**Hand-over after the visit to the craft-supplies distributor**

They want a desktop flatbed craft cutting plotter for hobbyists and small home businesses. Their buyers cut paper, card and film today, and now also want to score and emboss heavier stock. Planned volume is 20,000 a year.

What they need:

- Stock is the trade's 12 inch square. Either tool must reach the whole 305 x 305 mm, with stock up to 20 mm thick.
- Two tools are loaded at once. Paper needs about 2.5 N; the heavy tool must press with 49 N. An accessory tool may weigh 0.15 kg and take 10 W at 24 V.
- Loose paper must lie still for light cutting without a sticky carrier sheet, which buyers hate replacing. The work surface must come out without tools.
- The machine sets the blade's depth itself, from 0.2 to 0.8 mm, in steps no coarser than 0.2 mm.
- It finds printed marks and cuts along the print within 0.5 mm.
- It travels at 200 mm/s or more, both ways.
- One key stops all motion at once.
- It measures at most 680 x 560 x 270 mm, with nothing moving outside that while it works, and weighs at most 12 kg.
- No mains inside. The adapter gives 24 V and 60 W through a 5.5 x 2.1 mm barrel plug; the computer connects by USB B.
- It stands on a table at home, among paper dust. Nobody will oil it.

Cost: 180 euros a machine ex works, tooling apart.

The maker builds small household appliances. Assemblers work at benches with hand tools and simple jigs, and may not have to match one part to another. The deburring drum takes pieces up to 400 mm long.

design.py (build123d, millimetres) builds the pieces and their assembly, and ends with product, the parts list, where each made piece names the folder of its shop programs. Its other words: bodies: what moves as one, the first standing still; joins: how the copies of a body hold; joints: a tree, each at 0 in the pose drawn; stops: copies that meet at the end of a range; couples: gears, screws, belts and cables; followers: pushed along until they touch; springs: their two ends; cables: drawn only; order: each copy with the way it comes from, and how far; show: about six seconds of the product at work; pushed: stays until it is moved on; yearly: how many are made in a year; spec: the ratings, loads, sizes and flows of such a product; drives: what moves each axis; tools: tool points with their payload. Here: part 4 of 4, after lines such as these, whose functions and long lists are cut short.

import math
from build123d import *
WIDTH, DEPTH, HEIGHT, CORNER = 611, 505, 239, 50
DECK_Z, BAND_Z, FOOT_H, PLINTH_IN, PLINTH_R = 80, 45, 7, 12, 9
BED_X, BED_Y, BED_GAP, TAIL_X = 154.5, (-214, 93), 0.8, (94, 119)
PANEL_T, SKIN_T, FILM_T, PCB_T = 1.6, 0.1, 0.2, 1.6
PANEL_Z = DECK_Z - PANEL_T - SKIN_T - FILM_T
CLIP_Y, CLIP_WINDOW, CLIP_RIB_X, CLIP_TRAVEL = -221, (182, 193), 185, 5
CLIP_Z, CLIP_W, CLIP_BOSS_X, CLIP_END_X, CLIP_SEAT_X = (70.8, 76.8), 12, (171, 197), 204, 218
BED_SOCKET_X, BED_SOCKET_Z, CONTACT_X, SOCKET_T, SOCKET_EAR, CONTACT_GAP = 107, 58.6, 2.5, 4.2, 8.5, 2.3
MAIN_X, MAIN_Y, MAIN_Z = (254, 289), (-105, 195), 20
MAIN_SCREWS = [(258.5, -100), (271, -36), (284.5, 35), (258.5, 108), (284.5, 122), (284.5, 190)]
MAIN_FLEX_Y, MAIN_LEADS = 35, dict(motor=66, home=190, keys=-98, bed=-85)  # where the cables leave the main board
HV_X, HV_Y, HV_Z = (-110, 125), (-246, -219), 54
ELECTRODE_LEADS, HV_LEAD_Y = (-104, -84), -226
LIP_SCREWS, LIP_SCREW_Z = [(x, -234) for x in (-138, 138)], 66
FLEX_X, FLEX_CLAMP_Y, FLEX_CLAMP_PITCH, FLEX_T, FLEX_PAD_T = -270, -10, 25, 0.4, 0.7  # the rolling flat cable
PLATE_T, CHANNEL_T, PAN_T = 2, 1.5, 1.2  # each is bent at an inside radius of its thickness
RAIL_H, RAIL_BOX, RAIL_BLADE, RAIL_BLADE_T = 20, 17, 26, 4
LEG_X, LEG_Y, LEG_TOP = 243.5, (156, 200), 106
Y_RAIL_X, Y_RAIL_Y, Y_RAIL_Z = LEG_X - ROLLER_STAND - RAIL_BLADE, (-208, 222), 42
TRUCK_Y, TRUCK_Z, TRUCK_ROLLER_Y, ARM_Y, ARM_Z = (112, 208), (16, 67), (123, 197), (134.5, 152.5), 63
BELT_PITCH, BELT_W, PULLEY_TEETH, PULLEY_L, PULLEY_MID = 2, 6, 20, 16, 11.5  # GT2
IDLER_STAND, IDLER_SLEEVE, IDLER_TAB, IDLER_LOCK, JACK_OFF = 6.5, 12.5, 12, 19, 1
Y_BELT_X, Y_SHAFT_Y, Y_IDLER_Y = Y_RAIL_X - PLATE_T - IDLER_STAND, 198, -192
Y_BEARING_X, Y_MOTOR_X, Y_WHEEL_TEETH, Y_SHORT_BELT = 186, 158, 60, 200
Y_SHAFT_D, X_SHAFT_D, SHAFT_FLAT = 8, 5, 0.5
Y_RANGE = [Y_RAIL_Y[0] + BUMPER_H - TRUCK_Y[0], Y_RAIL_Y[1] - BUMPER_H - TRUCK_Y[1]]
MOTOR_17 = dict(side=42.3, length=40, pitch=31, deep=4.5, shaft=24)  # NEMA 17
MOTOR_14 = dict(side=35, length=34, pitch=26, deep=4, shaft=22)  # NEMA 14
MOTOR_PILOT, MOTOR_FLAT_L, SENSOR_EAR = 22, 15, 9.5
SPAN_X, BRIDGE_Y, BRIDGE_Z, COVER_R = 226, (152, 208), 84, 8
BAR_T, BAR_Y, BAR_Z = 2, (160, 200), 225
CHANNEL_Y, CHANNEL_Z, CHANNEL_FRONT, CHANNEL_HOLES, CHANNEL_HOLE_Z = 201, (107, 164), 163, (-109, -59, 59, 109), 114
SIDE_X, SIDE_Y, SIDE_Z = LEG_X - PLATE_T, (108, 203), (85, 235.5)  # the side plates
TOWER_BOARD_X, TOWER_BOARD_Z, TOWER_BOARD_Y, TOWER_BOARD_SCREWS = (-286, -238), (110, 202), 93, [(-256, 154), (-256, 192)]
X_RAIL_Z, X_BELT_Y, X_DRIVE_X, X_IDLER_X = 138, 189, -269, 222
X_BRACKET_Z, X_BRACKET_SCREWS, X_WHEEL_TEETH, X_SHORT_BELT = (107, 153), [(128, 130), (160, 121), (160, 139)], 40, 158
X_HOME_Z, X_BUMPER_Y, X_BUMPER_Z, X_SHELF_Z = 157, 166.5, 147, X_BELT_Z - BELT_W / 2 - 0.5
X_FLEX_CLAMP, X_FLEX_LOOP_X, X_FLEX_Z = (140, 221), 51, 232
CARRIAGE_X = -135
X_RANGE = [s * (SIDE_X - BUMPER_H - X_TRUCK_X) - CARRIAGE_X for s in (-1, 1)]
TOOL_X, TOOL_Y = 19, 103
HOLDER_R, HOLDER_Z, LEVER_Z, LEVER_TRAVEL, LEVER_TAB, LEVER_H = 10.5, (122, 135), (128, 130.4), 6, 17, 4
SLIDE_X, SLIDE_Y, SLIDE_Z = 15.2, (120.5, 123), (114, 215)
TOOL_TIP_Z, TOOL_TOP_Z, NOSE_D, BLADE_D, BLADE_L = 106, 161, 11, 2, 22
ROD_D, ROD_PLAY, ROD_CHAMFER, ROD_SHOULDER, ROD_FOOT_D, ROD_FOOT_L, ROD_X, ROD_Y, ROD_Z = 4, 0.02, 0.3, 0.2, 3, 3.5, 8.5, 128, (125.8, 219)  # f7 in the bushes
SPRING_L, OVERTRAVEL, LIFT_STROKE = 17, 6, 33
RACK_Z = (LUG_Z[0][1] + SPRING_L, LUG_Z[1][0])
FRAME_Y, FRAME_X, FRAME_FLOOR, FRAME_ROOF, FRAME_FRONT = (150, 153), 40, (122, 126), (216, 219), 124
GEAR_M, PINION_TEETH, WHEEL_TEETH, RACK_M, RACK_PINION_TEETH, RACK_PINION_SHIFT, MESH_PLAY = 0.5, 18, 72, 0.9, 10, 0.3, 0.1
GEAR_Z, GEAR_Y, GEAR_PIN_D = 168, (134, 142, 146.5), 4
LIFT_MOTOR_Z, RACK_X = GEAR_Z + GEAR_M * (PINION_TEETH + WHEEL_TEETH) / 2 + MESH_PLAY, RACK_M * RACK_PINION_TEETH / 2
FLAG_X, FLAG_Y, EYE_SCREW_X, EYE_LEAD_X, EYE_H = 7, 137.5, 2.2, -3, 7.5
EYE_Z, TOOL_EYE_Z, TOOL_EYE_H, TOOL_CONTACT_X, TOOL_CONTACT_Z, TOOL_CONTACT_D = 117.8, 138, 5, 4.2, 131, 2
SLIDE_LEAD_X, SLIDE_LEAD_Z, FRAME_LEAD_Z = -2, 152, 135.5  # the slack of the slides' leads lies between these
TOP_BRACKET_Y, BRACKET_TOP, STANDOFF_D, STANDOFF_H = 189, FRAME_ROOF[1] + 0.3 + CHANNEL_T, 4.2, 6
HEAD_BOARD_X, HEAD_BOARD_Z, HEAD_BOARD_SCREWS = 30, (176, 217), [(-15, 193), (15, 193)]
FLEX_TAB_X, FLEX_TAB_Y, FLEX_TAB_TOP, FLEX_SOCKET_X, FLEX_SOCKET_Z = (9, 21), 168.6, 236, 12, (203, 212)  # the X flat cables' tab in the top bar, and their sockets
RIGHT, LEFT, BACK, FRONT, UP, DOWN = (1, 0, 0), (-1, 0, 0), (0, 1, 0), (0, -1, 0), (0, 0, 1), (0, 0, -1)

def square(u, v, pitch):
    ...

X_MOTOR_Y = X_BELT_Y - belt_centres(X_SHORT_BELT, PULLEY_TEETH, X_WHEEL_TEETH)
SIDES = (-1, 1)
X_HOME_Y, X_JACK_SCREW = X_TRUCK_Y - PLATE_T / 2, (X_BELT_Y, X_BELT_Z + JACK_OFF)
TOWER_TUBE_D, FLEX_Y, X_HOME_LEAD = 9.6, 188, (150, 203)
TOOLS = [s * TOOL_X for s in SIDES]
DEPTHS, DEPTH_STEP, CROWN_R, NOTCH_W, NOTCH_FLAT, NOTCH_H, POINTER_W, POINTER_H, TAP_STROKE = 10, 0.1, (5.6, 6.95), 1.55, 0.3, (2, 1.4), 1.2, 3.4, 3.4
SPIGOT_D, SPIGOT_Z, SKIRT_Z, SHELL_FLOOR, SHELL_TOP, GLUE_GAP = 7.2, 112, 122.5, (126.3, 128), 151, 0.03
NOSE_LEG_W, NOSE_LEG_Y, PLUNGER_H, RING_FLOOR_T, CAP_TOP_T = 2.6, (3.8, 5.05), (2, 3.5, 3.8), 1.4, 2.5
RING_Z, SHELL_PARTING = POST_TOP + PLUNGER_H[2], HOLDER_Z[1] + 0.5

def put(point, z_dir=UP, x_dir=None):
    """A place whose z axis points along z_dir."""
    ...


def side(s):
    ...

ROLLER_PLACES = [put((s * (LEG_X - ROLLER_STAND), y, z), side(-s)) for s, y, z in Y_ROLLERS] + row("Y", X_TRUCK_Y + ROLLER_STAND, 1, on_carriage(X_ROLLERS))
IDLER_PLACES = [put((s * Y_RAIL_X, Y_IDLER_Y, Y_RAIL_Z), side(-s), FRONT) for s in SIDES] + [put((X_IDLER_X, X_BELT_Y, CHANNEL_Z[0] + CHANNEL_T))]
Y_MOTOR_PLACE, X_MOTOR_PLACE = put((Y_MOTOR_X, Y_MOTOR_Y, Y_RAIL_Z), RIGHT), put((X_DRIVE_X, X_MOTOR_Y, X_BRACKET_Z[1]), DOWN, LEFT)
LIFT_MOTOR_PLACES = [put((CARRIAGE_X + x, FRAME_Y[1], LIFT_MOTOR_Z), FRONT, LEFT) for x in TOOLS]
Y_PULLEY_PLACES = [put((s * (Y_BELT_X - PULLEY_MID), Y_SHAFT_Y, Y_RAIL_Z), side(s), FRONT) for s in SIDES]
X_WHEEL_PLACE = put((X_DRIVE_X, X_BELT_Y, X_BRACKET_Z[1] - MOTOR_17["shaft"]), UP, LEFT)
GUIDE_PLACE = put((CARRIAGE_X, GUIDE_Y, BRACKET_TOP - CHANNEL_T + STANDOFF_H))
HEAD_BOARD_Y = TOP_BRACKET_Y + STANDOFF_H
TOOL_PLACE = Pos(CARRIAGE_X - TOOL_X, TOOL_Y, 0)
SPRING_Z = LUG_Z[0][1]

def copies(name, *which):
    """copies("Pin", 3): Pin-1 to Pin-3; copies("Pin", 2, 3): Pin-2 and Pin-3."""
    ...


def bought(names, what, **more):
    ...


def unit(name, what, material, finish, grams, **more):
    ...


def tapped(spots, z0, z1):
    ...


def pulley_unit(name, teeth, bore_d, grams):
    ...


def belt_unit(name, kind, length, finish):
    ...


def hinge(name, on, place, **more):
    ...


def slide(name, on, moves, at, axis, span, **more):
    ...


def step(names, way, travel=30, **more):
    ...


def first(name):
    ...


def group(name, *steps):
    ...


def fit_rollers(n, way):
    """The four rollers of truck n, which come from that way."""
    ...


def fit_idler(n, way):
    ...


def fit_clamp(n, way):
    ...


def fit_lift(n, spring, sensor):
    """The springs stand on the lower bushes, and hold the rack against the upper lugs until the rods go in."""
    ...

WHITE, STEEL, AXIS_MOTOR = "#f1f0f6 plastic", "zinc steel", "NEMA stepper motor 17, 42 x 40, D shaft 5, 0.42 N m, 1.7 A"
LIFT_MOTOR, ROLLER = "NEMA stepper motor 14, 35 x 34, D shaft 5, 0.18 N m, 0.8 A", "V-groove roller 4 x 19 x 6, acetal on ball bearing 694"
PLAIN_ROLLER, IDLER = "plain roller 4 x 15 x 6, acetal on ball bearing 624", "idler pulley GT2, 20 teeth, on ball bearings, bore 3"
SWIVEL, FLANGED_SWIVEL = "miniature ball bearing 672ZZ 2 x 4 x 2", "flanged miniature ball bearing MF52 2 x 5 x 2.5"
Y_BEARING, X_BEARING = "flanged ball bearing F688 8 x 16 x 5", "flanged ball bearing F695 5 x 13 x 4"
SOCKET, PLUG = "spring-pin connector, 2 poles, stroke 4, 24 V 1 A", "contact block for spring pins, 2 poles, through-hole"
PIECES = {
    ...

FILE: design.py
    **bought(["Truck clamp screw", "Plate clamp screw", "Pan screw", "Chassis screw", "Y bracket screw", "Axis motor screw", "Idler lock screw", "Axis sensor screw", "Channel screw", "Frame screw", "Lift motor screw",
              "Optical sensor screw", "Carriage board screw"], "ISO7045 M3x6"),
    **bought(["Y rail screw", "Y tension screw", "X rail screw", "Beam cover screw", "Lift sensor screw", "Guide roller screw"], "ISO7045 M3x8"),
    **bought(["X tension screw"], "ISO7045 M3x12"), **bought(["Top bar screw"], "ISO7045 M3x25"),
    **bought(["Upper roller screw", "Lower roller screw"], "ISO7045 M4x16"), **bought(["Roller nut"], "ISO4032 M4"),
    **bought(["Idler stud"], "STUD M3x18"), **bought(["Idler lock stud"], "STUD M3x8"), **bought(["Idler nut", "Idler lock nut"], "ISO4032 M3"),
    **bought(["Leg screw"], "ISO7380 M4x6"), **bought(["Set screw"], "ISO4026 M3x4"), **bought(["Standoff"], "STANDOFF M3x6"),
    **bought(["Y shaft clip"], "DIN6799 6"), **bought(["X shaft clip"], "DIN6799 4"), **bought(["Gear pin clip"], "DIN6799 3.2"),
    **bought(["Blade magnet"], "MAGNET 3x3"),
    **bought(["Rubber foot"], "FOOT 20x7"), **bought(["Y bumper", "X bumper"], "FOOT 10x3"), **bought(["Guide roller", "Guide roller hub"], "BEARING 623"),
    **unit("Blade", "plotter blade, ground tungsten carbide, 2 x 22, 45 degrees", "tungsten carbide", "ground steel", 0.9),
    **unit("Bush", "wrapped composite bush 4 x 5.5 x 6", "mild steel strip with sintered bronze and PTFE lining", "tin-plated steel", 0.5),
    **unit("Tool contact", "spring pin 2 x 5, press fit, stroke 1.5, 24 V 2 A", "brass", "brass", 0.15),
    **unit("Clamp pad", "foam pad 17 x 8 x 1, self-adhesive", "foam", "dark grey foam", 0.02),
    **unit("Clip washer", "large washer ISO 7093 M3", "steel", STEEL, 0.35),
    **unit("Axis motor", AXIS_MOTOR, "laminated steel", "black paint", 225, threads=tapped(square(0, 0, MOTOR_17["pitch"]), 0, -MOTOR_17["deep"])),
    **unit("Axis motor rotor", AXIS_MOTOR, "steel", "ground steel", 55),
    **unit("Lift motor", LIFT_MOTOR, "laminated steel", "black paint", 135, threads=tapped(square(0, 0, MOTOR_14["pitch"]), 0, -MOTOR_14["deep"])),
    **unit("Lift motor rotor", LIFT_MOTOR, "steel", "ground steel", 35),
    # A roller's hub and an idler's sleeve are drawn as one with the spacers that are sold with them
    **unit("Roller", ROLLER, "acetal", "white plastic", 3), **unit("Roller hub", ROLLER, "steel", "steel", 2),
    **unit("Plain roller", PLAIN_ROLLER, "acetal", "white plastic", 2.4), **unit("Plain roller hub", PLAIN_ROLLER, "steel", "steel", 2),
    **unit("Idler", IDLER, "aluminium", "aluminium", 4), **unit("Idler sleeve", IDLER, "steel", "steel", 1.2),
    **unit("Y bearing outer ring", Y_BEARING, "steel", "steel", 3), **unit("Y bearing inner ring", Y_BEARING, "steel", "steel", 1.4),
    **unit("X bearing outer ring", X_BEARING, "steel", "steel", 2), **unit("X bearing inner ring", X_BEARING, "steel", "steel", 0.8),
    **unit("Upper swivel outer ring", SWIVEL, "steel", "steel", 0.07), **unit("Upper swivel inner ring", SWIVEL, "steel", "steel", 0.04),
    **unit("Lower swivel outer ring", FLANGED_SWIVEL, "steel", "steel", 0.16), **unit("Lower swivel inner ring", FLANGED_SWIVEL, "steel", "steel", 0.06),
    **pulley_unit("Y pulley", PULLEY_TEETH, Y_SHAFT_D, 5), **pulley_unit("Y large pulley", Y_WHEEL_TEETH, Y_SHAFT_D, 35),
    **pulley_unit("Small pulley", PULLEY_TEETH, X_SHAFT_D, 6), **pulley_unit("X large pulley", X_WHEEL_TEETH, X_SHAFT_D, 21),
    **belt_unit("Y motor belt", "endless", Y_SHORT_BELT, "black rubber"), **belt_unit("X motor belt", "endless", X_SHORT_BELT, "black rubber"),
    # The long belts are cut from the roll and their ends meet in the clamp; they are drawn closed
    **belt_unit("Y belt", "open", 2 * (Y_SHAFT_Y - Y_IDLER_Y) + PULLEY_TEETH * BELT_PITCH, "#6b3f2a plastic"),
    **belt_unit("X belt", "open", 2 * (X_IDLER_X - X_DRIVE_X) + PULLEY_TEETH * BELT_PITCH, "#6b3f2a plastic"),
    **unit("Home sensor", "photo interrupter home switch, 4 mm slot, 3.3 V", "PC", "black plastic", 1, threads=tapped([(-SENSOR_EAR, 0)], 0, 5)),
    **unit("Mark sensor", "reflective optical sensor with lens, focus 10, 3.3 V", "PC", WHITE, 1.3, threads=tapped([(EYE_SCREW_X, 0)], 0, 5)),
    **unit("Thickness sensor", "reflective optical distance sensor, 3.3 V", "PC", WHITE, 1.3, threads=tapped([(EYE_SCREW_X, 0)], 0, 5)),
    **unit("Tool sensor", "reflective optical sensor, 3.3 V", "PC", WHITE, 1, threads=tapped([(EYE_SCREW_X, 0)], 0, 5)),
    **unit("Sensor lead grommet", "rubber grommet for a 12 mm hole, 12 x 8, 2 mm panel", "rubber", "black rubber", 0.95, flexible=True),
    **unit("Key foam", "conductive foam pad 10 x 4, self-adhesive", "foam", "dark grey foam", 0.05),
    **unit("Bed socket", SOCKET, "PA6", "black plastic", 1.2, threads=tapped([(s * SOCKET_EAR, -2) for s in SIDES], 0, SOCKET_T)), **unit("Bed socket pin", SOCKET, "brass", "brass", 0.35),
    **unit("Bed plug", PLUG, "PA6", "black plastic", 1.7), **unit("Bed plug contact", PLUG, "brass", "brass", 0.33),
}

TURN = 360 / (PULLEY_TEETH * BELT_PITCH)  # degrees of a drive pulley for 1 mm of belt
LIFT_TURN = math.degrees(1 / RACK_X)  # degrees of a lift gear for 1 mm of rack
ROLLERS = copies("Roller", 4) + copies("Plain roller", 4) + copies("Roller", 5, 8)
ROLLER_BODIES = [f"roller {k}" for k in range(1, 13)]
# The belts run, but are counted with the body that carries their pulleys
# The blade cartridge lifts out once its lever is pulled, but is counted with holder 1
BODIES = {
    "base": ["Tub-1"],
    "bed": ["Bed lip-1", "Lip floor-1", "High voltage board-1", "Bed plug-1", *copies("Bed plug contact", 2), "Electrode panel-1", "Electrode skin-1", "Protection sheet-1",
            *copies("Lip screw", len(LIP_SCREWS)), *copies("High voltage board screw", 3)],
    "left clip": ["Left bed clip-1"], "right clip": ["Right bed clip-1"],
    "cross shaft": ["Cross shaft-1", "Y large pulley-1", *copies("Y pulley", 2), *copies("Y bearing inner ring", 2), *copies("Y shaft clip", 2), *copies("Set screw", 3)],
    "y motor": ["Axis motor rotor-1", "Small pulley-1", "Set screw-4"],
    "left idler": ["Idler-1"], "right idler": ["Idler-2"],
    "bridge": ["Left truck-1", "Right truck-1", "Left side plate-1", "Right side plate-1", "Beam channel-1", "X rail-1", "X drive bracket-1", "Axis motor-2", "X motor belt-1", "X belt-1",
               "Idler bracket-3", "Idler sleeve-3", "Idler stud-3", "Idler nut-3", "Idler lock stud-1", "Idler lock nut-1", "X tension screw-1", "Home sensor-2", "Axis sensor screw-2", *copies("Cable clamp", 2, 3), *copies("Clamp pad", 2, 3), "Tower board-1", "Key foam-1", "Top bar-1", "Sensor lead grommet-1",
               "Tower cover-1", "Tower panel-1", "Tower foot-1", "Post cover-1", "Post panel-1", "Beam cover-1", "Beam cover screw-1", *copies("Axis motor screw", 5, 8),
               *[c for name, n in {"Roller hub": 4, "Plain roller hub": 4, "Plate clamp screw": 2, "Upper roller screw": 4, "Lower roller screw": 4, "Roller nut": 4, "Belt clamp": 2, "Belt clamp screw": 4, "Truck clamp screw": 2, "Leg screw": 6,
                                   "Channel screw": 4, "X rail screw": 6, "X bumper": 2, "X bracket screw": 3, "X bearing outer ring": 2, "Tower board screw": 2, "Bar spacer": 4, "Top bar screw": 4,
                                   "Tower screw": 3, "Tower foot screw": 2, "Post screw": 2, "Panel screw": 3}.items() for c in copies(name, n)]],
    "x shaft": ["X shaft-1", "X large pulley-1", "Small pulley-3", *copies("X bearing inner ring", 2), *copies("X shaft clip", 2), *copies("Set screw", 6, 7)],
    "x motor": ["Axis motor rotor-2", "Small pulley-2", "Set screw-5"],
    "x idler": ["Idler-3"],
    "carriage": ["X truck-1", "Carriage frame-1", "Belt clamp-3", "Top bracket-1", "Guide roller hub-1", "Guide roller screw-1", "Carriage board-1", "Carriage front cover-1", "Carriage rear cover-1",
                 "Front cover screw-1", *copies("Roller hub", 5, 8), *copies("Home sensor", 3, 4),
                 *[c for name in ("Upper roller screw", "Lower roller screw", "Roller nut", "Belt clamp screw") for c in copies(name, 5, 6)],
                 *[c for name, n in {"Frame screw": 2, "Lift motor": 2, "Lift motor screw": 8, "Gear pin": 2, "Gear pin clip": 2, "Lift rod": 4, "Top bracket screw": 2, "Lift sensor screw": 2, "Standoff": 3,
                                     "Carriage board screw": 2, "Rear cover screw": 2}.items() for c in copies(name, n)]],
    "guide roller": ["Guide roller-1"],
    **{name: [roller] for name, roller in zip(ROLLER_BODIES, ROLLERS)},
    **{f"lift motor {n}": [f"Lift motor rotor-{n}", f"Motor pinion-{n}"] for n in (1, 2)},
    **{f"lift gear {n}": [f"Lift gear-{n}"] for n in (1, 2)},
    **{f"rack {n}": [f"Rack-{n}", *copies("Bush", 8 * n - 3, 8 * n)] for n in (1, 2)},
    **{f"lever {n}": [f"Lock lever-{n}"] for n in (1, 2)},
    "holder 1": ["Tool holder-1", *copies("Bush", 4), "Mark sensor-1", "Tool sensor-1", "Optical sensor screw-1", "Optical sensor screw-3", *copies("Light spring", 2),
                 "Blade shell-1", "Blade cap-1", "Tap spring-1", "Blade magnet-1", "Upper swivel outer ring-1", "Lower swivel outer ring-1"],
    "holder 2": ["Tool holder-2", *copies("Bush", 9, 12), "Thickness sensor-1", "Tool sensor-2", "Optical sensor screw-2", "Optical sensor screw-4", *copies("Strong spring", 2), *copies("Tool contact", 2)],
    "nose": ["Blade nose-1", "Tap plunger-1"],
    "depth ring": ["Depth ring-1"],
    "blade": ["Blade-1", "Upper swivel inner ring-1", "Lower swivel inner ring-1"],
}
LIFTS = [(n, CARRIAGE_X + x) for n, x in enumerate(TOOLS, 1)]
CLIPS = list(zip((1, 2), ("left clip", "right clip"), SIDES))
JOINTS = [
    slide("y", "base", "bridge", (0, sum(TRUCK_Y) / 2, Y_RAIL_Z), BACK, Y_RANGE),
    slide("x", "bridge", "carriage", (CARRIAGE_X, CHANNEL_Y - RAIL_BLADE, X_RAIL_Z), RIGHT, X_RANGE),
    # The tool lands on the work, and the rack's last travel then loads the springs: up to 3 N on holder 1 and 65 N on holder 2.
    *[slide(f"z{n}", "carriage", f"rack {n}", (x, ROD_Y, RACK_Z[0]), UP, (-LIFT_STROKE, 0)) for n, x in LIFTS],
    *[slide(f"overtravel {n}", f"rack {n}", f"holder {n}", (x, ROD_Y, RACK_Z[0]), UP, (0, OVERTRAVEL), after={f"z{n}": -OVERTRAVEL}) for n, x in LIFTS],
    *[slide(f"lock {n}", f"holder {n}", f"lever {n}", (x, TOOL_Y, LEVER_Z[0]), FRONT, (0, LEVER_TRAVEL), holds_by=[f"Lock lever-{n}", f"Tool holder-{n}"]) for n, x in LIFTS],
    slide("tap", "holder 1", "nose", (CARRIAGE_X - TOOL_X, TOOL_Y, SPIGOT_Z), UP, (0, TAP_STROKE)),
    hinge("depth ring", "nose", TOOL_PLACE * Pos(0, 0, RING_Z)),  # at the deeper settings it hangs in the notches, and the work lifts the nose up to it
    hinge("blade", "holder 1", TOOL_PLACE * Pos(0, 0, SPIGOT_Z)),  # trails the cut; the magnet holds it up
    *[slide(name, "base", name, (s * CLIP_BOSS_X[0], CLIP_Y, CLIP_Z[0]), side(s), (0, CLIP_TRAVEL)) for _, name, s in CLIPS],
    slide("bed", "base", "bed", (0, BED_Y[0], PANEL_Z), FRONT, (0, BED_Y[1] + DEPTH / 2), comes_out=True, after={"left clip": CLIP_TRAVEL, "right clip": CLIP_TRAVEL}),
    hinge("cross shaft", "base", Y_PULLEY_PLACES[1]), hinge("y motor", "base", Y_MOTOR_PLACE),
    *[hinge(name, on, p * Pos(0, 0, PLATE_T + IDLER_STAND)) for name, on, p in zip(("left idler", "right idler", "x idler"), ("base", "base", "bridge"), IDLER_PLACES)],
    hinge("x shaft", "bridge", X_WHEEL_PLACE), hinge("x motor", "bridge", X_MOTOR_PLACE), hinge("guide roller", "carriage", GUIDE_PLACE),
    *[hinge(name, "bridge" if k < 8 else "carriage", p) for k, (name, p) in enumerate(zip(ROLLER_BODIES, ROLLER_PLACES))],
    *[hinge(f"lift motor {n}", "carriage", p) for n, p in enumerate(LIFT_MOTOR_PLACES, 1)],
    *[hinge(f"lift gear {n}", "carriage", put((x, GEAR_Y[1], GEAR_Z), FRONT)) for n, x in LIFTS],
]
COUPLES = [
    {"follows": "cross shaft", "drive": "y", "ratio": -TURN, "between": ["Y pulley-2", "Belt clamp-2"], "belt": "Y belt-2"},  # the left belt pulls the left truck alike
    {"follows": "y motor", "drive": "cross shaft", "ratio": Y_WHEEL_TEETH / PULLEY_TEETH, "between": ["Small pulley-1", "Y large pulley-1"], "belt": "Y motor belt-1"},
    *[{"follows": name, "drive": "cross shaft", "between": [f"Idler-{n}", f"Y pulley-{n}"], "belt": f"Y belt-{n}"} for n, name in enumerate(("left idler", "right idler"), 1)],
    {"follows": "x shaft", "drive": "x", "ratio": TURN, "between": ["Small pulley-3", "Belt clamp-3"], "belt": "X belt-1"},
    {"follows": "x motor", "drive": "x shaft", "ratio": -X_WHEEL_TEETH / PULLEY_TEETH, "between": ["Small pulley-2", "X large pulley-1"], "belt": "X motor belt-1"},
    {"follows": "x idler", "drive": "x shaft", "between": ["Idler-3", "Small pulley-3"], "belt": "X belt-1"},
    *[{"follows": f"lift gear {n}", "drive": f"z{n}", "ratio": LIFT_TURN, "between": [f"Lift gear-{n}", f"Rack-{n}"]} for n in (1, 2)],
    *[{"follows": f"lift motor {n}", "drive": f"lift gear {n}", "ratio": -WHEEL_TEETH / PINION_TEETH, "between": [f"Motor pinion-{n}", f"Lift gear-{n}"]} for n in (1, 2)],
    *[{"follows": name, "drive": "y" if k < 8 else "x", "between": [ROLLERS[k], ("Y rail-1", "Y rail-2", "X rail-1")[k // 4]], "friction": True} for k, name in enumerate(ROLLER_BODIES)],
    {"follows": "guide roller", "drive": "x", "between": ["Guide roller-1", "Top bar-1"], "friction": True},  # on whichever wall the tool's force leans it
]
# The two endless belts are looped over their pulleys, not threaded, and each long belt's ends go in together with their clamp
ORDER = [
    first("Tub-1"), step(copies("Rubber foot", 6), DOWN), step("Main board-1", UP, 50), step(copies("Main board screw", len(MAIN_SCREWS)), UP, 50), *fit_clamp(1, UP), step(copies("Tub clamp screw", 2), UP, 50),
    group("chassis",
          first("Cross member-2"), step("Shaft bracket-1", FRONT), step(["Y bearing outer ring-1", "Y bearing inner ring-1"], LEFT),
          group("y motor", first("Y motor bracket-1"), step(["Axis motor-1", "Axis motor rotor-1"], LEFT), step(copies("Axis motor screw", 4), RIGHT), step("Small pulley-1", RIGHT), step("Set screw-4", BACK, 10)),
          step("@y motor", FRONT), step("Cross shaft-1", LEFT, 420), step("Y large pulley-1", RIGHT, 50), step("Set screw-3", FRONT, 16), step("Y motor belt-1", RIGHT, in_place="threaded"),
          step("Shaft bracket-2", RIGHT, 80), step(["Y bearing outer ring-2", "Y bearing inner ring-2"], RIGHT), step(copies("Y bracket screw", 6), BACK), step(copies("Y shaft clip", 2), FRONT),
          step("Y pulley-1", LEFT), step("Y pulley-2", RIGHT), step(copies("Set screw", 2), FRONT), step("Home sensor-1", FRONT), step("Axis sensor screw-1", BACK), step(copies("Y bumper", 3, 4), FRONT),
          *[s for n, truck, inward in ((1, "Left truck-1", RIGHT), (2, "Right truck-1", LEFT)) for s in (
              group(f"truck {n}", first(truck), *fit_rollers(n, inward), step(f"Belt clamp-{n}", [-c for c in inward], 7), step(f"Y belt-{n}", UP, in_place="threaded"),
                    step(copies("Belt clamp screw", 2 * n - 1, 2 * n), inward), *([*fit_clamp(2, LEFT), step(copies("Truck clamp screw", 2), LEFT)] if n == 1 else [])),
              group(f"rail {n}", first(f"Y rail-{n}"), *fit_idler(n, inward), step(f"Idler lock screw-{n}", inward), step(f"@truck {n}", BACK, 130)), step(f"@rail {n}", FRONT, 40))],
          step(copies("Y rail screw", 7, 12), BACK),
          group("front member", first("Cross member-1"), step(copies("Y bumper", 2), BACK), step(["Bed socket-1", *copies("Bed socket pin", 2)], FRONT), step(copies("Bed socket screw", 2), BACK)),
          step("@front member", FRONT), step(copies("Y rail screw", 6), FRONT), step(copies("Y tension screw", 2), FRONT),
          step(copies("Pan", 2), UP), step(copies("Pan screw", 8), UP)),
    step("@chassis", UP, 70), step(copies("Chassis screw", 8), DOWN),
    group("deck", first("Deck-1"), step("Side strip-1", UP), group("keys", first("Side strip-2"), step("Key board-1", DOWN)), step("@keys", UP), step(copies("Strip screw", 6), DOWN),
          group("left clip", first("Left bed clip-1"), step("Clip spring-1", LEFT)), group("right clip", first("Right bed clip-1"), step("Clip spring-2", RIGHT)),
          step("@left clip", DOWN, 40), step("@right clip", DOWN, 40), step(copies("Clip washer", 4), DOWN), step(copies("Clip screw", 4), DOWN)),
    step("@deck", UP, 80), step(copies("Deck screw", 8), DOWN, 65),
    group("bed", first("Lip floor-1"), group("converter", first("High voltage board-1"), step(["Bed plug-1", *copies("Bed plug contact", 2)], UP)), step("@converter", UP), step(copies("High voltage board screw", 3), UP),
          step("Bed lip-1", UP, 40), step(copies("Lip screw", len(LIP_SCREWS)), DOWN), step("Electrode panel-1", UP), step("Electrode skin-1", UP), step("Protection sheet-1", UP)),
    step("@bed", FRONT, 350, aside={"Left bed clip-1": [-CLIP_TRAVEL, 0, 0], "Right bed clip-1": [CLIP_TRAVEL, 0, 0]}),
    group("bridge",
          first("Beam channel-1"), step("Idler lock stud-1", DOWN), *fit_idler(3, UP), step("Idler lock nut-1", UP, 20),
          group("x truck", first("X truck-1"), *fit_rollers(3, BACK)),
          step("X rail-1", FRONT, 50), step(copies("Channel screw", 4), BACK), step("@x truck", LEFT, 170),

          group("left end", first("Left side plate-1"), step("Home sensor-2", RIGHT), step("Axis sensor screw-2", LEFT), step("X bumper-1", RIGHT), step("Tower board-1", FRONT), step(copies("Tower board screw", 2), FRONT),
                step("Key foam-1", FRONT), step("Sensor lead grommet-1", RIGHT)),
          step("@left end", LEFT), step(copies("X rail screw", 3), LEFT),
          group("right end", first("Right side plate-1"), step("X bumper-2", LEFT)), step("@right end", RIGHT), step(copies("X rail screw", 4, 6), RIGHT), step("X tension screw-1", RIGHT),
          group("x drive", first("X drive bracket-1"), step(["Axis motor-2", "Axis motor rotor-2"], UP), step(copies("Axis motor screw", 5, 8), DOWN, 10),
                {"put": ["Small pulley-2"], "path": [[0, 0, -17], [-40, 0, 0]]}, step("Set screw-5", LEFT), step(["X bearing outer ring-1", "X bearing inner ring-1"], DOWN),
                step(["X bearing outer ring-2", "X bearing inner ring-2"], UP), step("Small pulley-3", BACK), step("X large pulley-1", BACK), step("X motor belt-1", BACK, in_place="threaded"),
                step("X shaft-1", UP, 60), step(copies("X shaft clip", 2), LEFT), step(copies("Set screw", 6, 7), LEFT)),
          step("@x drive", LEFT, 50), step(copies("X bracket screw", 3), RIGHT),
          {"put": ["Belt clamp-3"], "path": [[0, 9, 0], [90, 0, 0], [0, -50, 0]]}, step("X belt-1", UP, in_place="threaded"), step(copies("Belt clamp screw", 5, 6), DOWN),
          {"put": ["Tower panel-1"], "path": [[60, 0, 0], [0, -130, 0]]}, step("Post panel-1", FRONT, 60), step(copies("Panel screw", 2), LEFT), step("Panel screw-3", RIGHT),
          step("Beam cover-1", UP, 70), step("Beam cover screw-1", BACK),
          group("frame", first("Carriage frame-1"), *[step([f"Lift motor-{n}", f"Lift motor rotor-{n}"], BACK) for n in (1, 2)], step(copies("Lift motor screw", 8), FRONT), step(copies("Motor pinion", 2), FRONT),
                step(copies("Home sensor", 3, 4), FRONT), step(copies("Lift sensor screw", 2), UP), step(copies("Lift gear", 2), FRONT), step(copies("Gear pin", 2), FRONT),
                step(copies("Gear pin clip", 2), LEFT, 8)),
          step("@frame", FRONT, 60), step(copies("Frame screw", 2), FRONT, 50), *fit_lift(1, "Light spring", "Mark sensor-1"), *fit_lift(2, "Strong spring", "Thickness sensor-1"), step(copies("Lift rod", 4), UP, 100),
          group("top bracket", first("Top bracket-1"), step("Standoff-1", DOWN), step(copies("Standoff", 2, 3), FRONT), step(["Guide roller-1", "Guide roller hub-1"], UP), step("Guide roller screw-1", UP),
                step("Carriage board-1", BACK), step(copies("Carriage board screw", 2), BACK)),
          step("@top bracket", UP, 60), step(copies("Top bracket screw", 2), UP),
          step("Carriage front cover-1", FRONT, 120), step("Front cover screw-1", DOWN), step("Carriage rear cover-1", BACK), step(copies("Rear cover screw", 2), BACK),
          step(copies("Bar spacer", 2), RIGHT, 18), step(copies("Bar spacer", 3, 4), LEFT, 18), step("Top bar-1", UP), step(copies("Top bar screw", 2), LEFT), step(copies("Top bar screw", 3, 4), RIGHT),
          *fit_clamp(3, LEFT), step(copies("Plate clamp screw", 2), LEFT)),
    step("@bridge", UP, 40), step(copies("Leg screw", 3), LEFT), step(copies("Leg screw", 4, 6), RIGHT),
    step("Tower foot-1", LEFT, 120), step(copies("Tower foot screw", 2), UP, 12), step("Tower cover-1", LEFT, 75), step(copies("Tower screw", 3), RIGHT, 66), step("Post cover-1", RIGHT), step(copies("Post screw", 2), LEFT),
    group("cartridge", first("Blade shell-1"), step("Blade magnet-1", DOWN), *[step([f"{end} swivel outer ring-1", f"{end} swivel inner ring-1"], DOWN) for end in ("Upper", "Lower")],
          step("Blade-1", DOWN), step("Blade nose-1", DOWN), step("Tap plunger-1", UP), step("Depth ring-1", UP), step("Tap spring-1", UP), step("Blade cap-1", UP)),
    step("@cartridge", UP, 125, aside={"Lock lever-1": [0, -LEVER_TRAVEL, 0]}),
]
CUT_Z = DECK_Z - TOOL_TIP_Z + 0.2


def cable(d, finish, *runs):
    """Each run is a body and the points (x, y, z, direction) that lie on it."""
    return {"d": d, "finish": finish, "through": [[body, list(p[:3]), list(p[3])] for body, points in runs for p in points]}


def from_main(y):
    """Off the main board's inner edge and along the tub's floor, under the right truck."""
    return [(MAIN_X[0] + 8, y, 25, LEFT), (MAIN_X[0] - 2, y, 18.5, DOWN), (245, y, 11.8, LEFT), (228, y, 11.8, LEFT), (210, y, 15, LEFT)]


def to_head_board(s, z, socket):
    """Over a lift motor and round the top bracket, into a socket in the carriage board's edge."""
    x, y = CARRIAGE_X, HEAD_BOARD_Y + PCB_T + 2
    return [(x + s * 30, 184, z, side(s)), (x + s * 37, 188, z - 8, DOWN), (x + s * 37, 193.5, socket + 2, BACK), (x + s * (HEAD_BOARD_X + 1), y, socket, side(-s))]


def from_slide(n, start, lane, socket):
    """Up the back of slide n, in a slack bow to the frame, between the lift motors, and into the carriage board's lower edge."""
    x, inward, y = CARRIAGE_X + TOOLS[n - 1] + SLIDE_LEAD_X, -SIDES[n - 1], FRAME_Y[1] + 2.5
    return ((f"holder {n}", [*start, (x, 124.8 + lane, SLIDE_LEAD_Z - 5, UP), (x, 130.5, SLIDE_LEAD_Z + 1 - lane, BACK)]),
            ("carriage", [(x, FRAME_Y[0] - 2, FRAME_LEAD_Z - lane / 2, BACK), (x, FRAME_Y[1] - 1, FRAME_LEAD_Z - lane / 2, BACK), (x + 3 * inward, y, FRAME_LEAD_Z + 7 - lane, (inward, 0, 2)),
                          (CARRIAGE_X - 0.7 * inward, y + lane / 2, 164, UP), (CARRIAGE_X, 162, 177 + 2 * (n + lane), BACK), (CARRIAGE_X, 184, 176 + n + lane, BACK),
                          (CARRIAGE_X + socket / 2, 193, 171.5, BACK), (CARRIAGE_X + socket, HEAD_BOARD_Y + PCB_T + 1.8, HEAD_BOARD_Z[0], UP)]))


def from_sensor(n, z):
    """Off the back of a sensor on slide n, and up the slide."""
    x = CARRIAGE_X + TOOLS[n - 1] + EYE_LEAD_X
    return [(x, SLIDE_Y[0], z + 0.6, BACK), (x, 125, z + 4.5, UP)]


def between_sensors(n):
    """From the sensor under a holder to the plug of the one over it."""
    x = CARRIAGE_X + TOOLS[n - 1] + EYE_LEAD_X
    return [*from_sensor(n, EYE_Z), (x, 125, TOOL_EYE_Z - 4.5, UP), (x, SLIDE_Y[0], TOOL_EYE_Z - 0.6, FRONT)]


# Supply: 24 V 2.5 A from an outside adapter, through the main board's fuse; its converter makes 3.3 V 0.6 A.
# Main board: controller with radio and USB; drivers for Y (0.65 A a phase), X (0.55 A), Z1 and Z2 (0.8 A); switched 24 V for the bed (0.1 A) and for a tool (0.5 A), each behind a resettable fuse.
#   Own leads: Y motor, Y home sensor, key board, bed socket.
#   The controller sets the drivers' standstill currents over their UART: half on X and Y; 0.2 A on the lifts, and 0.5 A on Z2 while holder 2 presses.
#   The X and Y drivers report a stall to the controller, which stops both axes at the peak forces under "drives".
# Y flat cables (2 x 16 ways x 1.0) to the tower board: X motor, X home sensor, power key, and all lines of the carriage.
# X flat cables (2 x 16 ways x 0.5, 8.5 wide) to the carriage board: lift motors on two ways a wire, their home sensors, mark, thickness and tool sensors, switched 24 V for holder 2's contacts.
#   They are clamped on the left side plate and stand on edge in the top bar, where their loop (R13.6) rolls from x = 29 to 208; on the top bracket's tab they fold down through the slot.
# The flat cables of a pair lie one on the other; they are drawn side by side
# The power key is the stop button: beside telling the controller, it lifts the drivers' enable line through a diode, which cuts the motors.
# Bed: the high voltage board makes 2.9 kV, limited to 0.07 mA, for the electrodes; only 24 V crosses the contacts.
RIBBON, LEAD, HEAD = "white plastic", "black rubber", CARRIAGE_X
FLEX_LEG_Y, FLEX_MID_Y, FLEX_R = sum(LEG_Y) / 2 - 7, sum(BAR_Y) / 2, 13.6
CABLES = [
    *[cable(FLEX_T, RIBBON,
            ("base", [(MAIN_X[0] + plug, MAIN_FLEX_Y + s, 27, UP), *from_main(MAIN_FLEX_Y + s)[1:], (-235, MAIN_FLEX_Y + s, 13.8, LEFT), (FLEX_X - s, 15, 17, FRONT),
                      (FLEX_X - s, FLEX_CLAMP_Y, MAIN_Z + 0.25, FRONT), (FLEX_X - s, -32, 33, UP)]),
            ("bridge", [(FLEX_X - s, 130, 44, BACK), (-253, FLEX_LEG_Y + s, 36, RIGHT), (-245.75, FLEX_LEG_Y + s, 42, UP), (-245.75, FLEX_LEG_Y + s, 52, UP), (-247, FLEX_LEG_Y + s, 80, UP),
                        (-256 - s, 166 + s, 87, (-1, -1, 0)), (-264 - s, 113, 87, FRONT), (-268 - s, 98, 99, UP), (-272 - s, 101 + s, 110, UP), (-274, 97, TOWER_BOARD_Z[0] + socket, FRONT)]))
      for s, plug, socket in ((-1, 5, 5), (1, 17, 14.5))],
    *[cable(FLEX_T, RIBBON,
            ("bridge", [(-275, TOWER_BOARD_Y + 1 + s, TOWER_BOARD_Z[1] - socket, UP), (-273, 102, 208 + s, BACK), (-256, 128, 208 + s, (1, 1, 0)), (clamp, X_FLEX_CLAMP[0], X_FLEX_CLAMP[1] - 5, UP),
                        (clamp, X_FLEX_CLAMP[0], X_FLEX_CLAMP[1] + 5, UP), (-247.3 - s, 152, X_FLEX_Z, BACK), (-247.3 - s, 182, X_FLEX_Z, BACK), (-SIDE_X, FLEX_Y + s, X_FLEX_Z, RIGHT),
                        (-SPAN_X, FLEX_Y + 2 + s, X_FLEX_Z, RIGHT), (-200, FLEX_MID_Y + FLEX_R + s, X_FLEX_Z, RIGHT), (X_FLEX_LOOP_X, FLEX_MID_Y + FLEX_R + s, X_FLEX_Z, RIGHT),
                        (X_FLEX_LOOP_X + FLEX_R + s, FLEX_MID_Y, X_FLEX_Z, FRONT), (X_FLEX_LOOP_X, FLEX_MID_Y - FLEX_R - s, X_FLEX_Z, LEFT)]),
            ("carriage", [(HEAD + FLEX_TAB_X[1] + 2, tab, X_FLEX_Z, LEFT), (HEAD + FLEX_SOCKET_X + 1.5, tab, BAR_Z + 1, DOWN), (HEAD + FLEX_SOCKET_X + 1.5, 175, BRACKET_TOP + 0.6 - s, BACK),
                          (HEAD + FLEX_SOCKET_X, 192, BRACKET_TOP + 0.6 - s, BACK), (HEAD + FLEX_SOCKET_X, HEAD_BOARD_Y + PCB_T + 2.3 - 5 * s, HEAD_BOARD_Z[1], DOWN), (HEAD + FLEX_SOCKET_X, HEAD_BOARD_Y + PCB_T + 1, plug + 3, DOWN)]))
      for s, socket, plug in zip((-FLEX_T / 2, FLEX_T / 2), (12, 2.5), FLEX_SOCKET_Z) for clamp, tab in [(-LEG_X - FLEX_T - s, FLEX_TAB_Y + CHANNEL_T + FLEX_T - s)]],
    cable(2.2, LEAD, ("base", [*from_main(MAIN_LEADS["motor"]), (165, 85, 15, (-1, 1, 0)), (130, 118, 15, (-1, 1, 0)), (122.5, 133.4, 18.5, BACK)])),  # Y motor
    cable(1.5, LEAD, ("base", [(260, MAIN_LEADS["home"], 25, BACK), (256, 206, 34, (0, 1, 1)), (249, 216, 39, (-0.5, 0.5, 1))])),  # Y home sensor
    cable(1.5, LEAD, ("base", [(277, MAIN_LEADS["keys"], 25, UP), (273, -115, 50, UP), (268, -138, 72, UP)])),  # key board
    *[cable(1.3, finish, ("base", [*from_main(MAIN_LEADS["bed"] - s), (150 + s, -140, 16, (-1, -1, 0)), (BED_SOCKET_X + 8 + s, -178, 40, (-0.5, -1, 1)),
                                   (BED_SOCKET_X + s * CONTACT_X, Y_RAIL_Y[0] + 6.5, BED_SOCKET_Z, FRONT)])) for s, finish in zip(SIDES, ("red rubber", LEAD))],  # bed socket
    *[cable(1, "red rubber", ("bed", [(x, HV_LEAD_Y, HV_Z + PCB_T, UP), (x, -216, 72, UP), (x, -211, PANEL_Z - 1.2, BACK), (x, -208.5, PANEL_Z - 0.5, BACK)])) for x in ELECTRODE_LEADS],
    cable(2.2, LEAD, ("bridge", [(X_DRIVE_X, X_MOTOR_Y - 25.2, 188.5, FRONT), (-266, 107, 183, (0.3, -1, -0.8)), (-259, 98, 174, FRONT)])),  # X motor
    cable(1.5, LEAD, ("bridge", [(-238, X_HOME_Y - 3, X_HOME_Z + 3, UP), (-233, 154, 192, UP), (-242.5, *X_HOME_LEAD, LEFT), (-251, 140, 201, FRONT),
                                 (-251, 108, 188, (0, -1, -2)), (-247, 97, 172, FRONT)])),  # X home sensor
    *[cable(1.5, LEAD, ("carriage", [(HEAD + s * (TOOL_X + 6), 183, z - 0.5, side(s)), *to_head_board(s, z, z - 18)[1:]])) for s in SIDES for z in (210.2, 211.8)],  # lift motors, a pair for each coil
    *[cable(1.2, LEAD, ("carriage", [(HEAD + s * TOOL_X + FLAG_X - 4, FLAG_Y + 3, 212.5, BACK), (HEAD + s * 0.8, 148, 211.5, BACK), (HEAD + s * 0.8, 155, 211.5, BACK), *to_head_board(s, 215, 182)])) for s in SIDES],  # lift home sensors
    *[cable(1.2, LEAD, (f"holder {n}", between_sensors(n))) for n in (1, 2)],  # mark or thickness sensor
    *[cable(1.2, LEAD, *from_slide(n, from_sensor(n, TOOL_EYE_Z), 0, s * 9)) for n, s in enumerate(SIDES, 1)],  # tool sensor, and the lines of the sensor below it
    cable(1.2, "red rubber", *from_slide(2, [(HEAD + TOOL_X - TOOL_CONTACT_X, TOOL_Y + 14.5, TOOL_CONTACT_Z, BACK), (HEAD + TOOL_X + EYE_LEAD_X, 126.3, TOOL_CONTACT_Z + 5, UP)], 1.3, 0)),  # twin lead of the tool contacts
]
product = {
    "name": "Desktop flatbed cutting plotter",
    "yearly": 20000,
    "pieces": PIECES,
    "bodies": BODIES,
    "joins": [
        *[[c, "Tub-1", "glue"] for c in copies("Rubber foot", 6)],
        *[[f"Y bumper-{k}", f"Cross member-{(k + 1) // 2}", "glue"] for k in range(1, 5)], ["X bumper-1", "Left side plate-1", "glue"], ["X bumper-2", "Right side plate-1", "glue"],
        ["Key board-1", "Side strip-2", "glue"], ["Key foam-1", "Tower board-1", "glue"], ["Electrode panel-1", "Bed lip-1", "glue"],
        ["Electrode skin-1", "Electrode panel-1", "glue"], ["Protection sheet-1", "Electrode skin-1", "rests"],
        *[[c, "High voltage board-1", "solder"] for c in ["Bed plug-1", *copies("Bed plug contact", 2)]],
        ["Sensor lead grommet-1", "Left side plate-1", "snap"],
        *[[c, "Top bracket-1", "press"] for c in copies("Standoff", 3)], *[[f"Idler stud-{n}", f"Idler bracket-{n}", "press"] for n in (1, 2, 3)], ["Idler lock stud-1", "Beam channel-1", "press"],
        *[[f"Clamp pad-{n}", f"Cable clamp-{n}", "glue"] for n in (1, 2, 3)],
        *[[c, piece, "press"] for k, piece in enumerate(("Tool holder-1", "Rack-1", "Tool holder-2", "Rack-2")) for c in copies("Bush", 4 * k + 1, 4 * k + 4)],
        *[[c, "Tool holder-2", "press"] for c in copies("Tool contact", 2)],
        *[[c, "Carriage frame-1", "press"] for c in copies("Lift rod", 4)],
        *[[f"Motor pinion-{n}", f"Lift motor rotor-{n}", "glue"] for n in (1, 2)],  # retaining compound; the flat takes the torque
        *[[c, "Blade shell-1", "glue"] for c in ["Blade cap-1", "Blade magnet-1", "Upper swivel outer ring-1", "Lower swivel outer ring-1"]], ["Tap plunger-1", "Blade nose-1", "glue"],
    ],
    "joints": JOINTS,
    "couples": COUPLES,
    "stops": [
        {"joint": "tap", "at": 0, "between": ["Tap plunger-1", "Blade shell-1"]}, {"joint": "tap", "at": TAP_STROKE, "between": ["Blade nose-1", "Blade shell-1"]},
        {"joint": "bed", "at": 0, "between": ["Bed lip-1", "Deck-1"]},
        *[{"joint": "y", "at": at, "between": [truck, f"Y bumper-{2 * end + n}"]} for end, at in enumerate(Y_RANGE) for n, truck in enumerate(("Left truck-1", "Right truck-1"), 1)],
        {"joint": "x", "at": X_RANGE[0], "between": ["X truck-1", "X bumper-1"]}, {"joint": "x", "at": X_RANGE[1], "between": ["X truck-1", "X bumper-2"]},
        *[{"joint": f"overtravel {n}", "at": at, "between": [f"Tool holder-{n}", f"Rack-{n}"]} for n in (1, 2) for at in (0, OVERTRAVEL)],
        *[{"joint": name, "at": at, "between": [BODIES[name][0], stop]} for _, name, _ in CLIPS for at, stop in ((0, "Bed lip-1"), (CLIP_TRAVEL, "Deck-1"))],
    ],
    "followers": [{"joint": "depth ring", "between": ["Depth ring-1", "Blade cap-1", "Blade shell-1"], "pushed": True}],
    "springs": [
        {"copy": "Tap spring-1", "from": ["depth ring", [CARRIAGE_X - TOOL_X, TOOL_Y, RING_Z + RING_FLOOR_T]], "to": ["holder 1", [CARRIAGE_X - TOOL_X, TOOL_Y, TOOL_TOP_Z - CAP_TOP_T]]},
        *[{"copy": f"{name}-{k}", "from": [f"holder {n}", [x + s * ROD_X, ROD_Y, SPRING_Z]], "to": [f"rack {n}", [x + s * ROD_X, ROD_Y, RACK_Z[0]]]}
          for (n, x), name in zip(LIFTS, ("Light spring", "Strong spring")) for k, s in enumerate(SIDES, 1)],
        *[{"copy": f"Clip spring-{n}", "from": [name, [s * CLIP_END_X, CLIP_Y, sum(CLIP_Z) / 2]], "to": ["base", [s * CLIP_SEAT_X, CLIP_Y, sum(CLIP_Z) / 2]]} for n, name, s in CLIPS],
    ],
    # Rated at half the holding torque that the drivers' current gives (Y 76 N, X 43 N; the lifts 160 N, less a tenth for their gears); on X and Y the stall trip sets the peak.
    "drives": [
        {"joint": "y", "by": ["Axis motor-1", "Axis motor rotor-1"], "rated": 40, "peak": 52, "speed": 250},
        {"joint": "x", "by": ["Axis motor-2", "Axis motor rotor-2"], "rated": 20, "peak": 26, "speed": 250},
        *[{"joint": f"z{n}", "by": [f"Lift motor-{n}", f"Lift motor rotor-{n}"], "rated": 72, "peak": 110, "speed": 80} for n in (1, 2)],
    ],
    "tools": [{"on": "Blade-1", "at": [CARRIAGE_X - TOOL_X, TOOL_Y, TOOL_TIP_Z], "payload_kg": 0.02},
              {"on": "Tool holder-2", "at": [CARRIAGE_X + TOOL_X, TOOL_Y, HOLDER_Z[0]], "payload_kg": 0.15}],
    "cables": CABLES,
    "order": ORDER,
    "show": [
        {"move": {"y": -60, "x": 50}, "seconds": 0.7}, {"move": {"z1": CUT_Z}, "seconds": 0.4},
        {"move": {"x": 270}, "seconds": 1}, {"move": {"y": -280, "blade": -90}, "seconds": 1}, {"move": {"x": 50, "blade": -180}, "seconds": 1}, {"move": {"y": -60, "blade": -270}, "seconds": 1},
        {"move": {"z1": 0, "x": 140, "y": -170}, "seconds": 0.7}, {"move": {"z2": -25}, "seconds": 0.4}, {"move": {"z2": 0, "x": 0, "y": 0}, "seconds": 0.9},
    ],
    "spec": {"size": [WIDTH, DEPTH, HEIGHT], "grams": 10800, "volts": 24, "watts": 60,
             "loads": [{"on": "Tool holder-2", "newtons": 49, "way": list(UP), "at": [CARRIAGE_X + TOOL_X, TOOL_Y, HOLDER_Z[0]]}]},
}
